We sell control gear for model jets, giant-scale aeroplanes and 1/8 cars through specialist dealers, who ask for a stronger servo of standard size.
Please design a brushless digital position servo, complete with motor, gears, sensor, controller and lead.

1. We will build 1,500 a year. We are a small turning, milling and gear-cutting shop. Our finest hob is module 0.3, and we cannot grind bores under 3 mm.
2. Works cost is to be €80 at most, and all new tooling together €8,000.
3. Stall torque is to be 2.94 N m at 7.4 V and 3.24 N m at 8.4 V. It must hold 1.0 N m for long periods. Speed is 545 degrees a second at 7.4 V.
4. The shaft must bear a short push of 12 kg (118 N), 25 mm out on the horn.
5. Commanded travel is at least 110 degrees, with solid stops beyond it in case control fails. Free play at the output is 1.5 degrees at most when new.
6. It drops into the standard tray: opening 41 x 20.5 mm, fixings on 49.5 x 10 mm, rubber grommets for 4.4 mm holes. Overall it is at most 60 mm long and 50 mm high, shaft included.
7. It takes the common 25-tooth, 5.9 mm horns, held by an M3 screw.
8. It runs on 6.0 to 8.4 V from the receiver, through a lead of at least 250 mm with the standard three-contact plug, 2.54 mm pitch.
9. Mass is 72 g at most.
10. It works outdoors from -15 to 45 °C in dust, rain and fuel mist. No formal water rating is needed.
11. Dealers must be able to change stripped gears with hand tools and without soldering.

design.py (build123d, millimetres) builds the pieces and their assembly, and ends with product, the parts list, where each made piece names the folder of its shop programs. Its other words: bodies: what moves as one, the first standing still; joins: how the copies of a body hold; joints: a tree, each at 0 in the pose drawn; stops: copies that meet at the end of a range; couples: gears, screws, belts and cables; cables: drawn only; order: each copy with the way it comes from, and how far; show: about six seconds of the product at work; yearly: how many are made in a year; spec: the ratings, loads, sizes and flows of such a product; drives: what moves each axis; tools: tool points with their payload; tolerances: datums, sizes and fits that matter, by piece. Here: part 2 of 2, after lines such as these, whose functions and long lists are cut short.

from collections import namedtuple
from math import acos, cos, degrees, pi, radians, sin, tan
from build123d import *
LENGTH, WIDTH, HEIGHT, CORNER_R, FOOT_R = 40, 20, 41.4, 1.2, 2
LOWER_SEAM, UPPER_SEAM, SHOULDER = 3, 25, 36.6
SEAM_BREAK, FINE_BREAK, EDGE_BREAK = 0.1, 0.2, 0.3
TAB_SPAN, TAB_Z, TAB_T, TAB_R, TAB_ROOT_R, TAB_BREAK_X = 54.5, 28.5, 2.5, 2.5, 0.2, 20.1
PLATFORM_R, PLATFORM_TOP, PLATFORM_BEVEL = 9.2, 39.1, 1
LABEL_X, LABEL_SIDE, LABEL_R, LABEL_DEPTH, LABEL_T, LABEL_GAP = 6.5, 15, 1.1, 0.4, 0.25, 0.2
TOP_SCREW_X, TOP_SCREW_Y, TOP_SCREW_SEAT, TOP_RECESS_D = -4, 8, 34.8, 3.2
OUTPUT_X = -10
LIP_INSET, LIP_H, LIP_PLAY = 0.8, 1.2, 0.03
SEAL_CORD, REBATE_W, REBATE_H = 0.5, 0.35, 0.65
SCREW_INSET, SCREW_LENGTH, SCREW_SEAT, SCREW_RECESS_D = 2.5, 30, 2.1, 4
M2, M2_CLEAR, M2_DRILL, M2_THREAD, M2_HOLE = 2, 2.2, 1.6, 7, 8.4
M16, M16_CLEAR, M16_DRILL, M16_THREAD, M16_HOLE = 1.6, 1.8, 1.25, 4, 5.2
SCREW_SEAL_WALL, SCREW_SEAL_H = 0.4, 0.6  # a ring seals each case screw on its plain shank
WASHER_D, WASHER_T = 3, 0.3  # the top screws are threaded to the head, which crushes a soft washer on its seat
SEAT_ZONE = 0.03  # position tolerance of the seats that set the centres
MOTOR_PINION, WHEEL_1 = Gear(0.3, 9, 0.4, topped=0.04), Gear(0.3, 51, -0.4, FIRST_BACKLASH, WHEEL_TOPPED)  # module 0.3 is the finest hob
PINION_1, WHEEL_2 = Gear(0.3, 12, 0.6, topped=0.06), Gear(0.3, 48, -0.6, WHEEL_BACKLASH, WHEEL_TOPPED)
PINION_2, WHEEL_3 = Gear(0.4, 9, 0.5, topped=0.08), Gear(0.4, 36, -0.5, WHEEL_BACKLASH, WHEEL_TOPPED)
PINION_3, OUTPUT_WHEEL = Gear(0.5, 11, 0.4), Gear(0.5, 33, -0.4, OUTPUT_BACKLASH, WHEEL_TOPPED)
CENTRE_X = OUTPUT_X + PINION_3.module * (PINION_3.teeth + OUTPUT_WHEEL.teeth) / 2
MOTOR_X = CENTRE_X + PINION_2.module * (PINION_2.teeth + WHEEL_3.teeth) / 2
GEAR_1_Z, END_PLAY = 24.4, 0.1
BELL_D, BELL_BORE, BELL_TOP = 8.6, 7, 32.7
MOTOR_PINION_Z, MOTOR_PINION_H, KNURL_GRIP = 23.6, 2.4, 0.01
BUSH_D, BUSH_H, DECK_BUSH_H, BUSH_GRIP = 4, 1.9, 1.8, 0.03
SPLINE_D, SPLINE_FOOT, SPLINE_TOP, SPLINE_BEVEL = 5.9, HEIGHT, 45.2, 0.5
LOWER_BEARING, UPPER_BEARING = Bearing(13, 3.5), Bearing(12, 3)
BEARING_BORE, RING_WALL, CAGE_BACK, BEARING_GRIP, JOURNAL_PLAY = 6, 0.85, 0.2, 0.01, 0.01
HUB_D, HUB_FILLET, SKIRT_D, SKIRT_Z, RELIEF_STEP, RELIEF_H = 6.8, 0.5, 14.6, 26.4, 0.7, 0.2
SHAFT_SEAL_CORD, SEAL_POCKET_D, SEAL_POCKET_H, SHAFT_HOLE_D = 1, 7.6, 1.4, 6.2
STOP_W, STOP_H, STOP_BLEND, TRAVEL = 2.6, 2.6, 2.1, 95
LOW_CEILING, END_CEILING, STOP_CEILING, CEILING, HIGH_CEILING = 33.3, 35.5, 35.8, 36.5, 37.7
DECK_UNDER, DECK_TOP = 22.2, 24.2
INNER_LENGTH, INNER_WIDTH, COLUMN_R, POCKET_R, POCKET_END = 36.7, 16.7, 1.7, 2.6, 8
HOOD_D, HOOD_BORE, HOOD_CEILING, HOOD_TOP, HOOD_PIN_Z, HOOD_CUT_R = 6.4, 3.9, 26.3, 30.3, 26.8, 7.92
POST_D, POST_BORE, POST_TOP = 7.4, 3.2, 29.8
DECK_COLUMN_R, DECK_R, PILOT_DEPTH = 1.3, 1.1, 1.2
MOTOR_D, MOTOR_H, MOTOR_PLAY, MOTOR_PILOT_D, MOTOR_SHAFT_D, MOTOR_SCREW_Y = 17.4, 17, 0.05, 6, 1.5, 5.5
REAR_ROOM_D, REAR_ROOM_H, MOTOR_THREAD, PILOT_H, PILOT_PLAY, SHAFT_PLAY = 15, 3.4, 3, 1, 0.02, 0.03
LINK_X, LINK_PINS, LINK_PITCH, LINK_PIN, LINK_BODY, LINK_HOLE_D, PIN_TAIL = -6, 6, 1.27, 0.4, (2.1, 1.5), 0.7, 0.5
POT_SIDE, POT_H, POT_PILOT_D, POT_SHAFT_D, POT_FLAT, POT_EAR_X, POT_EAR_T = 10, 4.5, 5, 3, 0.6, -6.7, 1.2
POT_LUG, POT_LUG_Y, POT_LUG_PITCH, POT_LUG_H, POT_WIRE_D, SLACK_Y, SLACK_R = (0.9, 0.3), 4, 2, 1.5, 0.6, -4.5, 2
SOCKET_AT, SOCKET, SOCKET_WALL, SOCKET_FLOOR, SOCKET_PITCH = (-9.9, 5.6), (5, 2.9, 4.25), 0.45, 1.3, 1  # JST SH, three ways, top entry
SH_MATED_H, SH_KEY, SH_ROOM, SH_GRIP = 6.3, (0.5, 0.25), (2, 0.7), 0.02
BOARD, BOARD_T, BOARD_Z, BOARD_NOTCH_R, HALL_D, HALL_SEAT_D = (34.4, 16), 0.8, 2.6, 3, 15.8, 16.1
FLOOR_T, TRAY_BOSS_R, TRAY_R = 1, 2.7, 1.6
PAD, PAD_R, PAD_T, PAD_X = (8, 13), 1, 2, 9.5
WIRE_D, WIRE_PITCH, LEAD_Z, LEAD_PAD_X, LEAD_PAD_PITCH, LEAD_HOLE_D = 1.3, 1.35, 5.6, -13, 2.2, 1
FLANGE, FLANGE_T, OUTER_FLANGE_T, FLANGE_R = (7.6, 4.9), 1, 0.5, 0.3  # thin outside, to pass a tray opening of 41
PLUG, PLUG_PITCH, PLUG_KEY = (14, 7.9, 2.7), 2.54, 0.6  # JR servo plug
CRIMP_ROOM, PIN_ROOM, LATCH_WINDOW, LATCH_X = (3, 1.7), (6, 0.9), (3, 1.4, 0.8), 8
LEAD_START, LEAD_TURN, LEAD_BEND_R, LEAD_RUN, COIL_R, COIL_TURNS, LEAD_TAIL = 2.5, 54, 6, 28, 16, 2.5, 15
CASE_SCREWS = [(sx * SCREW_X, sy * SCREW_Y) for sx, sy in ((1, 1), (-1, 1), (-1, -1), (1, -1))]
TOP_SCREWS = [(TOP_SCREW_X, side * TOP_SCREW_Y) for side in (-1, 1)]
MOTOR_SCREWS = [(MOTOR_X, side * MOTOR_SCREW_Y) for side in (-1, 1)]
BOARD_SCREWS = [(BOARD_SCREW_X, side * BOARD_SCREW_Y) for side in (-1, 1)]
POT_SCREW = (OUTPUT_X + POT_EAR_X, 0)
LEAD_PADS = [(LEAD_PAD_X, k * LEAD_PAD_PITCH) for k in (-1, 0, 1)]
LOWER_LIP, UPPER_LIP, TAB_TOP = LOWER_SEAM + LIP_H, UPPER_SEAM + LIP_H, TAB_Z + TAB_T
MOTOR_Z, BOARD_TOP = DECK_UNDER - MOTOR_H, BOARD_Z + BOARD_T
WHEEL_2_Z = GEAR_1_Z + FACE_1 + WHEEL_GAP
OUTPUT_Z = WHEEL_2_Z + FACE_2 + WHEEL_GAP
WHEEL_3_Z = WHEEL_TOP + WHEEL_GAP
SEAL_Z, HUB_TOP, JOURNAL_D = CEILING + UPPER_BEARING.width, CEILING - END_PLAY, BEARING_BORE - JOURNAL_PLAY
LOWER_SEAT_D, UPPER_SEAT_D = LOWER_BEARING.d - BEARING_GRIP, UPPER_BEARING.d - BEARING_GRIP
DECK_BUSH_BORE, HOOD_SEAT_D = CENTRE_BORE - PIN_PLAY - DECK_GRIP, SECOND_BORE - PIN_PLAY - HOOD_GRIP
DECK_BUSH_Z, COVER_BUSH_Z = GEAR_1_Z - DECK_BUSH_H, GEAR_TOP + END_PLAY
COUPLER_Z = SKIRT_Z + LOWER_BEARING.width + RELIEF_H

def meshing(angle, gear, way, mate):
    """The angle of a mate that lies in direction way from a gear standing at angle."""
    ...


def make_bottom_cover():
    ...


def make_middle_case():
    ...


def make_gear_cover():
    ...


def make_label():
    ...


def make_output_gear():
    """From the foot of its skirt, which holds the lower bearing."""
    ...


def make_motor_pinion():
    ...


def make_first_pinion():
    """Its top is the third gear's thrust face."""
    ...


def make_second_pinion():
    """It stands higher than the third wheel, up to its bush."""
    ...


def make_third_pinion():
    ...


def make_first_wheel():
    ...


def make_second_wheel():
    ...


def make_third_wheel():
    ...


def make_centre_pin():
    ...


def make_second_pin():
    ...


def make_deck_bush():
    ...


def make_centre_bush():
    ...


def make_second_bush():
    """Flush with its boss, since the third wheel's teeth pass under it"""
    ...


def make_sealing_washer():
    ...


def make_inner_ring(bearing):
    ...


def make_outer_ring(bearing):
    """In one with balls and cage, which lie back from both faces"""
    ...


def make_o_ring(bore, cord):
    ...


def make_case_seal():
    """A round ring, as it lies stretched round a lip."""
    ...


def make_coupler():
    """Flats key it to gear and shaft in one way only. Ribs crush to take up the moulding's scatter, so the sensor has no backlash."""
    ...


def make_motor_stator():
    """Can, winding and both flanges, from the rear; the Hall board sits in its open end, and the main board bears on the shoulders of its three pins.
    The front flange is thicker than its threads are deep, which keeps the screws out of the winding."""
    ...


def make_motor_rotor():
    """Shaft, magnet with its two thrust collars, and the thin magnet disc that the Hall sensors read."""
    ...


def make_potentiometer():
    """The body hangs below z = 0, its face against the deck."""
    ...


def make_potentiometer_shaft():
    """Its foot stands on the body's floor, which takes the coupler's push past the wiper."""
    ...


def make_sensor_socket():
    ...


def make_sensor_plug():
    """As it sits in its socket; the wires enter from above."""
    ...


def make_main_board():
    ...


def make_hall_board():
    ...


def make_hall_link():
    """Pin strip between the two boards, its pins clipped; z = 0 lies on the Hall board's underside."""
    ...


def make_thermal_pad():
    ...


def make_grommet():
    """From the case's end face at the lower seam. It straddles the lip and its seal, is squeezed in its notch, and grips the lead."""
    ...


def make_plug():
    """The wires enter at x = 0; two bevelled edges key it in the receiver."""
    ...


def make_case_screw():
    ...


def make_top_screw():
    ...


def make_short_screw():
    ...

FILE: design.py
def lead_way():
    """Places and headings along the 300 mm lead, which lies coiled behind the case"""
    place, heading, way = Vector(-LENGTH / 2 - LEAD_START, 0, LEAD_Z), 180, []
    steps = round(COIL_TURNS * 8)
    drop = (LEAD_Z - PLUG[2] / 2) / steps
    for turn, size, fall in [(0, 0, 0), (LEAD_TURN, LEAD_BEND_R, 0), (0, LEAD_RUN, 0), *[(45, COIL_R, drop)] * steps, (0, LEAD_TAIL, 0)]:
        chord = 2 * size * sin(radians(turn / 2)) if turn else size
        place = place + Vector(chord, 0, -fall).rotate(Axis.Z, heading - turn / 2)
        heading -= turn
        way.append((place, heading))
    return way


def lead_wire(k, finish):
    """One core of the lead, from its pad on the main board to its contact in the plug."""
    point = lambda place, way: ["case", [round(v, 2) for v in place], [round(v, 3) for v in way]]
    through = [point((*LEAD_PADS[k + 1], BOARD_TOP), (-0.4, 0, 0.9)), point((-INNER_LENGTH / 2 + FLANGE_T, k * WIRE_PITCH, LEAD_Z), (-1, 0, 0))]
    for place, heading in (way := lead_way()):
        for along, pitch in ((0, PLUG_PITCH), (CRIMP_ROOM[0], PLUG_PITCH)) if place is way[-1][0] else ((0, WIRE_PITCH),):
            through.append(point(place + Vector(along, -k * pitch).rotate(Axis.Z, heading), Vector(1, 0).rotate(Axis.Z, heading)))
    return {"d": WIRE_D, "finish": finish, "through": through}


def sensor_wire(k, finish):
    """From a lug of the potentiometer to its plug, in a loop that lets it be plugged in with the board out of the case."""
    lug_x, plug_x, lug_z, plug_z = OUTPUT_X + k * POT_LUG_PITCH, SOCKET_AT[0] + k * SOCKET_PITCH, DECK_UNDER - POT_H - POT_LUG_H, BOARD_TOP + SH_MATED_H
    down, out, back, run_z = (0, 0, -1), (0, -1, 0), (0, 1, 0), lug_z - SLACK_R
    way = ((lug_x, POT_LUG_Y, lug_z, down), (lug_x, POT_LUG_Y - SLACK_R, run_z, out), (lug_x, SLACK_Y, run_z, out),
           (lug_x, SLACK_Y - SLACK_R, run_z - SLACK_R, down), (lug_x, SLACK_Y, run_z - 2 * SLACK_R, back),
           (plug_x, SOCKET_AT[1] - SLACK_R, plug_z + SLACK_R, back), (plug_x, SOCKET_AT[1], plug_z, down), (plug_x, SOCKET_AT[1], plug_z - SH_ROOM[0], down))
    return {"d": POT_WIRE_D, "finish": finish, "through": [["case", [round(v, 2) for v in place], list(heading)] for *place, heading in way]}


GEAR_3_ANGLE = meshing(0, OUTPUT_WHEEL, 0, PINION_3)
GEAR_2_ANGLE = meshing(GEAR_3_ANGLE, WHEEL_3, 0, PINION_2)
GEAR_1_ANGLE = meshing(GEAR_2_ANGLE, WHEEL_2, 180, PINION_1)
MOTOR_ANGLE = meshing(GEAR_1_ANGLE, WHEEL_1, 0, MOTOR_PINION)
PLUG_AT, PLUG_HEADING = lead_way()[-1]

if __name__ == "__main__":
    case_screw, top_screw, short_screw = make_case_screw(), make_top_screw(), make_short_screw()
    case_seal, case_screw_seal, sealing_washer = make_case_seal(), make_o_ring(M2, SEAL_CORD), make_sealing_washer()
    assembly = Compound(children=[
        Location() * make_middle_case(),  # Middle case-1
        Location() * make_gear_cover(),  # Gear cover-1
        Location() * make_bottom_cover(),  # Bottom cover-1
        Location((LABEL_X, 0, PLATFORM_TOP - LABEL_DEPTH)) * make_label(),  # Label-1
        Location((OUTPUT_X, 0, SKIRT_Z)) * make_output_gear(),  # Output gear-1
        Location((OUTPUT_X, 0, COUPLER_Z)) * make_coupler(),  # Sensor coupler-1
        Location((OUTPUT_X, 0, SKIRT_Z)) * make_inner_ring(LOWER_BEARING),  # Lower bearing inner ring-1
        Location((OUTPUT_X, 0, SKIRT_Z)) * make_outer_ring(LOWER_BEARING),  # Lower bearing outer ring-1
        Location((OUTPUT_X, 0, CEILING)) * make_inner_ring(UPPER_BEARING),  # Upper bearing inner ring-1
        Location((OUTPUT_X, 0, CEILING)) * make_outer_ring(UPPER_BEARING),  # Upper bearing outer ring-1
        Location((OUTPUT_X, 0, SEAL_Z + SEAL_POCKET_H / 2)) * make_o_ring(BEARING_BORE, SHAFT_SEAL_CORD),  # Shaft seal-1
        Location((CENTRE_X, 0, OUTPUT_Z), GEAR_3_ANGLE) * make_third_pinion(),  # Third pinion-1
        Location((CENTRE_X, 0, WHEEL_3_Z), GEAR_3_ANGLE) * make_third_wheel(),  # Third wheel-1
        Location((MOTOR_X, 0, HOOD_TOP), GEAR_2_ANGLE) * make_second_pinion(),  # Second pinion-1
        Location((MOTOR_X, 0, WHEEL_2_Z), GEAR_2_ANGLE) * make_second_wheel(),  # Second wheel-1
        Location((CENTRE_X, 0, GEAR_1_Z), GEAR_1_ANGLE) * make_first_pinion(),  # First pinion-1
        Location((CENTRE_X, 0, GEAR_1_Z), GEAR_1_ANGLE) * make_first_wheel(),  # First wheel-1
        Location((MOTOR_X, 0, MOTOR_PINION_Z), MOTOR_ANGLE) * make_motor_pinion(),  # Motor pinion-1
        Location((CENTRE_X, 0, DECK_BUSH_Z)) * make_centre_pin(),  # Centre pin-1
        Location((MOTOR_X, 0, HOOD_PIN_Z)) * make_second_pin(),  # Second pin-1
        Location((CENTRE_X, 0, DECK_BUSH_Z)) * make_deck_bush(),  # Deck bush-1
        Location((CENTRE_X, 0, COVER_BUSH_Z)) * make_centre_bush(),  # Centre bush-1
        Location((MOTOR_X, 0, CEILING)) * make_second_bush(),  # Second bush-1
        Location((MOTOR_X, 0, MOTOR_Z)) * make_motor_stator(),  # Motor stator-1
        Location((MOTOR_X, 0, MOTOR_Z), MOTOR_ANGLE) * make_motor_rotor(),  # Motor rotor-1
        Location((MOTOR_X, 0, MOTOR_Z)) * make_hall_board(),  # Hall board-1
        Location((MOTOR_X + LINK_X, 0, MOTOR_Z)) * make_hall_link(),  # Hall link-1
        Location((0, 0, BOARD_Z)) * make_main_board(),  # Main board-1
        Location((PAD_X, 0, FLOOR_T)) * make_thermal_pad(),  # Thermal pad-1
        Location((OUTPUT_X, 0, DECK_UNDER)) * make_potentiometer(),  # Potentiometer-1
        Location((OUTPUT_X, 0, DECK_UNDER)) * make_potentiometer_shaft(),  # Potentiometer shaft-1
        Location((*SOCKET_AT, BOARD_TOP)) * make_sensor_socket(),  # Sensor socket-1
        Location((*SOCKET_AT, BOARD_TOP)) * make_sensor_plug(),  # Sensor plug-1
        Location((-LENGTH / 2, 0, LOWER_SEAM)) * make_grommet(),  # Lead grommet-1
        Location((PLUG_AT.X, PLUG_AT.Y, 0), PLUG_HEADING) * make_plug(),  # Plug-1
        *[Location((0, 0, seam + REBATE_H / 2)) * case_seal for seam in (LOWER_SEAM, UPPER_SEAM)],  # Case seal
        *[Location((x, y, SCREW_SEAT), (180, 0, 0)) * case_screw for x, y in CASE_SCREWS],  # Case screw
        *[Location((x, y, TOP_SCREW_SEAT + WASHER_T)) * top_screw for x, y in TOP_SCREWS],  # Top screw
        *[Location((x, y, SCREW_SEAT + SCREW_SEAL_H / 2)) * case_screw_seal for x, y in CASE_SCREWS],  # Case screw seal
        *[Location((x, y, TOP_SCREW_SEAT)) * sealing_washer for x, y in TOP_SCREWS],  # Top screw seal
        *[Location((x, y, DECK_TOP)) * short_screw for x, y in MOTOR_SCREWS],  # Motor screw
        Location((*POT_SCREW, DECK_UNDER - POT_EAR_T), (180, 0, 0)) * short_screw,  # Sensor screw-1
        *[Location((x, y, BOARD_Z), (180, 0, 0)) * short_screw for x, y in BOARD_SCREWS],  # Board screw
    ])

MOTOR = "brushless inner-rotor motor 17.4 x 17, 7.4 V 11 W, 3450 rpm/V, 17 mN m at stall, knurled shaft"
POTENTIOMETER = "conductive plastic potentiometer 5 kOhm, 220 degrees, D shaft, with three leads"
BEARING_L1360, BEARING_MR126 = "ball bearing L-1360, open, 6x13x3.5", "ball bearing MR126, open, 6x12x3"
ALUMINIUM, STAINLESS = "aluminium 6061-T6", "stainless steel 420"
FROM_ABOVE, FROM_BELOW = {"from": [0, 0, 1], "travel": 30}, {"from": [0, 0, -1], "travel": 40}

product = {
    "name": "Brushless digital servo, standard size",
    "yearly": 1500,
    "pieces": {
        "Middle case": {"folder": "middle_case", "material": ALUMINIUM, "finish": "#1f7fd0 anodised aluminium"},
        "Gear cover": {"folder": "gear_cover", "material": ALUMINIUM, "finish": "#151517 anodised aluminium"},
        "Bottom cover": {"folder": "bottom_cover", "material": ALUMINIUM, "finish": "#151517 anodised aluminium"},
        "Label": {"folder": "label", "material": "PC", "finish": "#14141c plastic"},
        **{name: {"folder": name.lower().replace(" ", "_"), "material": STAINLESS, "finish": "stainless steel"} for name in (
            "Output gear", "Third pinion", "Third wheel", "Second pinion", "Second wheel", "First pinion", "First wheel", "Motor pinion")},
        "Centre pin": {"folder": "centre_pin", "material": "bearing steel 100Cr6", "finish": "steel"},
        "Second pin": {"folder": "second_pin", "material": "bearing steel 100Cr6", "finish": "steel"},
        "Deck bush": {"folder": "deck_bush", "material": "phosphor bronze", "finish": "bronze"},
        "Centre bush": {"folder": "centre_bush", "material": "phosphor bronze", "finish": "bronze"},
        "Second bush": {"folder": "second_bush", "material": "phosphor bronze", "finish": "bronze"},
        "Sensor coupler": {"folder": "sensor_coupler", "material": "acetal (POM)", "finish": "white plastic"},
        "Lead grommet": {"folder": "lead_grommet", "material": "rubber NBR", "finish": "black rubber"},
        "Thermal pad": {"folder": "thermal_pad", "material": "silicone", "finish": "grey rubber"},
        "Main board": {"folder": "main_board", "material": "FR4", "finish": "green plastic"},
        "Hall board": {"folder": "hall_board", "material": "FR4", "finish": "green plastic"},
        "Motor stator": {"bought": MOTOR, "material": "steel", "finish": "steel", "grams": 14, "threads": [
            {"male": False, "d": M16, "pitch": 0.35, "from": [0, y, MOTOR_H], "to": [0, y, MOTOR_H - MOTOR_THREAD]} for _, y in MOTOR_SCREWS]},
        "Motor rotor": {"bought": MOTOR, "material": "steel", "finish": "steel", "grams": 6},
        "Potentiometer": {"bought": POTENTIOMETER, "material": "plastic", "finish": "black plastic", "grams": 0.8},
        "Potentiometer shaft": {"bought": POTENTIOMETER, "material": "brass", "finish": "brass", "grams": 0.7},
        "Lower bearing inner ring": {"bought": BEARING_L1360, "material": "steel", "finish": "steel", "grams": 0.6},
        "Lower bearing outer ring": {"bought": BEARING_L1360, "material": "steel", "finish": "steel", "grams": 1.3},
        "Upper bearing inner ring": {"bought": BEARING_MR126, "material": "steel", "finish": "steel", "grams": 0.4},
        "Upper bearing outer ring": {"bought": BEARING_MR126, "material": "steel", "finish": "steel", "grams": 0.85},
        "Hall link": {"bought": "pin header 1x6, 1.27 pitch", "material": "brass", "finish": "black plastic", "grams": 0.07},
        "Sensor socket": {"bought": "JST BM03B-SRSS-TB socket, 3 ways", "material": "PA6", "finish": "white plastic", "grams": 0.06},
        "Sensor plug": {"bought": "JST SHR-03V-S plug, 3 ways, crimped on the potentiometer's leads", "material": "PA6", "finish": "white plastic", "grams": 0.05},
        "Plug": {"bought": "JR servo plug, 3 contacts, on a 300 mm lead of 22 AWG", "material": "PA6", "finish": "black plastic", "grams": 0.5},
        "Case seal": {"bought": "O-ring 34x0.5 NBR", "material": "rubber NBR", "finish": "black rubber", "grams": 0.03},
        "Shaft seal": {"bought": "ORING 6x1"},
        "Case screw seal": {"bought": "ORING 2x0.5"},
        "Top screw seal": {"bought": "sealing washer 1.6x3x0.3, soft aluminium", "material": "aluminium", "finish": "aluminium"},
        # Every screw goes in with a drop of removable thread locker, which is no piece
        "Case screw": {"bought": "ISO4762 M2x30", "finish": "blackened steel"},
        "Top screw": {"bought": "ISO4762 M1.6x12", "finish": "blackened steel"},
        "Motor screw": {"bought": "ISO7045 M1.6x4"},
        "Sensor screw": {"bought": "ISO7045 M1.6x4"},
        "Board screw": {"bought": "ISO7045 M1.6x4"},
    },
    "bodies": {
        "case": ["Middle case-1"],
        "output": ["Output gear-1", "Sensor coupler-1", "Upper bearing inner ring-1", "Lower bearing outer ring-1", "Potentiometer shaft-1"],
        "third gear": ["Third pinion-1", "Third wheel-1"],
        "second gear": ["Second pinion-1", "Second wheel-1"],
        "first gear": ["First pinion-1", "First wheel-1"],
        "rotor": ["Motor rotor-1", "Motor pinion-1"],
    },
    "joins": [
        # The bushes' bores close a little as they go in, and a sizing pin opens them again
        ["Deck bush-1", "Middle case-1", "press"],
        ["Centre bush-1", "Gear cover-1", "press"],
        ["Second bush-1", "Gear cover-1", "press"],
        ["Centre pin-1", "Deck bush-1", "press"],
        ["Second pin-1", "Middle case-1", "press"],
        ["Upper bearing outer ring-1", "Gear cover-1", "press"],
        ["Lower bearing outer ring-1", "Output gear-1", "press"],
        ["Sensor coupler-1", "Output gear-1", "press"],
        ["Potentiometer shaft-1", "Sensor coupler-1", "press"],
        ["Motor pinion-1", "Motor rotor-1", "press"],
        ["Sensor plug-1", "Sensor socket-1", "press"],
        # The teeth carry the torque; the glue is retaining compound, which only fills the play and keeps each in place
        ["First wheel-1", "First pinion-1", "glue"],
        ["Second wheel-1", "Second pinion-1", "glue"],
        ["Third wheel-1", "Third pinion-1", "glue"],
        ["Hall board-1", "Motor stator-1", "glue"],
        ["Hall link-1", "Hall board-1", "solder"],
        ["Hall link-1", "Main board-1", "solder"],
        ["Main board-1", "Motor stator-1", "solder"],
        ["Sensor socket-1", "Main board-1", "solder"],
        # The pad is a very soft gap filler: squeezed by a fifth, it pushes the board against its posts and the motor's pin shoulders with about 5 N.
        # Pad and label stick by their own adhesive faces
        ["Thermal pad-1", "Bottom cover-1", "glue"],
        ["Label-1", "Gear cover-1", "glue"],
    ],
    "joints": [
        # The range is that between the stops; the controller commands 65 degrees each way at most
        {"name": "output", "type": "hinge", "on": "case", "moves": "output", "at": [OUTPUT_X, 0, CEILING], "axis": [0, 0, 1], "range": [-TRAVEL, TRAVEL]},
        *[{"name": name, "type": "hinge", "on": "case", "moves": name, "at": [x, 0, z], "axis": [0, 0, 1]} for name, x, z in (
            ("third gear", CENTRE_X, WHEEL_3_Z), ("second gear", MOTOR_X, BELL_TOP), ("first gear", CENTRE_X, WHEEL_2_Z), ("rotor", MOTOR_X, DECK_UNDER))],
    ],
    "stops": [{"joint": "output", "at": side * TRAVEL, "between": ["Output gear-1", "Gear cover-1"]} for side in (-1, 1)],
    "couples": [
        {"follows": "third gear", "drive": "output", "ratio": -OUTPUT_WHEEL.teeth / PINION_3.teeth, "between": ["Third pinion-1", "Output gear-1"]},
        {"follows": "second gear", "drive": "third gear", "ratio": -WHEEL_3.teeth / PINION_2.teeth, "between": ["Second pinion-1", "Third wheel-1"]},
        {"follows": "first gear", "drive": "second gear", "ratio": -WHEEL_2.teeth / PINION_1.teeth, "between": ["First pinion-1", "Second wheel-1"]},
        {"follows": "rotor", "drive": "first gear", "ratio": -WHEEL_1.teeth / MOTOR_PINION.teeth, "between": ["Motor pinion-1", "First wheel-1"]},
    ],
    # The controller reads the motor current on a shunt and holds it to 6.75 A. After 0.6 s of blockage, in which the winding gains 21 K,
    # it folds it back to 2.1 A, and further when the thermistor inside the motor reads 100 degrees.
    "drives": [{"joint": "output", "by": ["Motor stator-1", "Motor rotor-1"], "rated": 1.0, "peak": 3.24, "speed": 545, "brake": False}],
    "tools": [{"on": "Output gear-1", "at": [OUTPUT_X, 0, SPLINE_TOP], "payload_kg": 12}],
    # Rails: battery, 6 to 8.4 V and 7.3 A at most, from the receiver through the lead's red and brown cores; 3.3 V, 25 mA, from the board's regulator.
    # Motor: three half bridges on the main board, through its three pins, with a 3 milliohm shunt in their return.
    # Hall sensors and the motor's thermistor: 3.3 V, three inputs and an analogue input, through the Hall link.
    # Potentiometer: 3.3 V and an analogue input, through its three leads and plug. Command: a timer input, through the orange core.
    # There is no brake, fan or stop button: the bridge lets go when the pulses stop.
    "cables": [
        lead_wire(-1, "brown plastic"), lead_wire(0, "red plastic"), lead_wire(1, "orange plastic"),
        sensor_wire(-1, "black plastic"), sensor_wire(0, "white plastic"), sensor_wire(1, "red plastic"),
    ],
    "order": [
        {"put": ["Middle case-1"]},
        {"put": ["Deck bush-1"], **FROM_ABOVE},
        {"put": ["Centre pin-1", "Second pin-1"], **FROM_ABOVE},
        {"group": "motor", "steps": [
            {"put": ["Motor stator-1", "Motor rotor-1"]},
            {"put": ["Motor pinion-1"], **FROM_ABOVE},
            {"group": "hall", "steps": [{"put": ["Hall board-1"]}, {"put": ["Hall link-1"], **FROM_BELOW}]},
            {"put": ["@hall"], **FROM_BELOW}]},
        {"put": ["@motor"], **FROM_BELOW},
        {"put": ["Motor screw-1", "Motor screw-2"], **FROM_ABOVE},
        {"put": ["Potentiometer-1", "Potentiometer shaft-1"], **FROM_BELOW},
        {"put": ["Sensor screw-1"], **FROM_BELOW},
        # The lead, bought with its plug, is first drawn through the grommet, set in it with sealant and soldered to the board,
        # so these three go in as one
        {"put": ["Lead grommet-1"], **FROM_BELOW},
        {"put": ["Plug-1"], **FROM_BELOW},
        {"group": "board", "steps": [
            {"put": ["Main board-1"]},
            {"put": ["Sensor socket-1"], **FROM_ABOVE},
            {"put": ["Sensor plug-1"], **FROM_ABOVE}]},
        {"put": ["@board"], **FROM_BELOW},
        # The motor's pins and the Hall link are soldered once these screws are tight
        {"put": ["Board screw-1", "Board screw-2"], **FROM_BELOW},
        # Pins, teeth and seals are greased as they go in
        {"group": "gear 1", "steps": [{"put": ["First pinion-1"]}, {"put": ["First wheel-1"], **FROM_BELOW}]},
        {"put": ["@gear 1"], **FROM_ABOVE},
        {"group": "gear 2", "steps": [{"put": ["Second wheel-1"]}, {"put": ["Second pinion-1"], **FROM_ABOVE}]},

        {"put": ["@gear 2"], **FROM_ABOVE},
        {"group": "output", "steps": [
            {"put": ["Output gear-1"]},
            {"put": ["Sensor coupler-1"], **FROM_BELOW},
            {"put": ["Lower bearing inner ring-1", "Lower bearing outer ring-1"], **FROM_BELOW}]},
        # The sensor's flat shows above the post and is turned to mid travel first; the bearing centres the gear before the coupler meets it
        {"put": ["@output"], **FROM_ABOVE},
        {"group": "gear 3", "steps": [{"put": ["Third pinion-1"]}, {"put": ["Third wheel-1"], **FROM_ABOVE}]},
        {"put": ["@gear 3"], **FROM_ABOVE},
        {"put": ["Case seal-2"], **FROM_ABOVE},
        {"group": "cover", "steps": [
            {"put": ["Gear cover-1"]},
            {"put": ["Centre bush-1", "Second bush-1", "Shaft seal-1"], **FROM_BELOW},
            {"put": ["Upper bearing inner ring-1", "Upper bearing outer ring-1"], **FROM_BELOW}]},
        {"put": ["@cover"], **FROM_ABOVE},
        # Each washer is tight on its screw's thread, and goes in with it
        {"group": "top screw 1", "steps": [{"put": ["Top screw-1"]}, {"put": ["Top screw seal-1"], **FROM_BELOW}]},
        {"put": ["@top screw 1"], **FROM_ABOVE},
        {"group": "top screw 2", "steps": [{"put": ["Top screw-2"]}, {"put": ["Top screw seal-2"], **FROM_BELOW}]},
        {"put": ["@top screw 2"], **FROM_ABOVE},
        {"group": "bottom", "steps": [{"put": ["Bottom cover-1"]}, {"put": ["Thermal pad-1", "Case seal-1"], **FROM_ABOVE}]},
        {"put": ["@bottom"], **FROM_BELOW},
        {"put": [f"Case screw seal-{k + 1}" for k in range(4)], **FROM_BELOW},
        {"put": [f"Case screw-{k + 1}" for k in range(4)], **FROM_BELOW},
        {"put": ["Label-1"], **FROM_ABOVE},
    ],
    # Every mesh has one gear on the centre pin, so the other axes are placed from that pin's seats
    "tolerances": {
        "Middle case": {
            "general": "ISO 2768-mK",
            "datums": [[0, (WIDTH - LIP_INSET) / 2, UPPER_SEAM], [CENTRE_X + BUSH_D / 2, 0, DECK_TOP - 1], [LIP_INSET + LIP_PLAY - LENGTH / 2, 0, UPPER_SEAM + REBATE_H]],
            "features": [{"at": [x + d / 2, 0, z], "position": SEAT_ZONE} for x, d, z in (
                (OUTPUT_X, JOURNAL_D, POST_TOP - 1), (MOTOR_X, HOOD_SEAT_D, HOOD_TOP - 1), (MOTOR_X, MOTOR_PILOT_D, DECK_UNDER + PILOT_DEPTH / 2))]},
        "Gear cover": {
            "general": "ISO 2768-mK",
            "datums": [[0, WIDTH / 2 - FINE_BREAK / 2, UPPER_SEAM], [CENTRE_X + BUSH_D / 2, 0, CEILING + 1], [LIP_INSET - LENGTH / 2, 0, UPPER_LIP - FINE_BREAK]],
            "features": [{"at": [x + d / 2, 0, CEILING + 1], "position": SEAT_ZONE} for x, d in ((OUTPUT_X, UPPER_SEAT_D), (MOTOR_X, BUSH_D))]},
    },
    "show": [
        {"move": {"output": 65}, "seconds": 1.2},
        {"move": {"output": -65}, "seconds": 2},
        {"move": {"output": 45}, "seconds": 1.2},
        {"move": {"output": -45}, "seconds": 0.8},
        {"move": {"output": 0}, "seconds": 0.8},
    ],
    "spec": {"grams": 72, "volts": 7.4, "size": [TAB_SPAN, None, SPLINE_TOP], "mates": [["Output gear-1", "M3"]],
             "loads": [{"joint": "output", "newton_metres": 3.24}]},
}
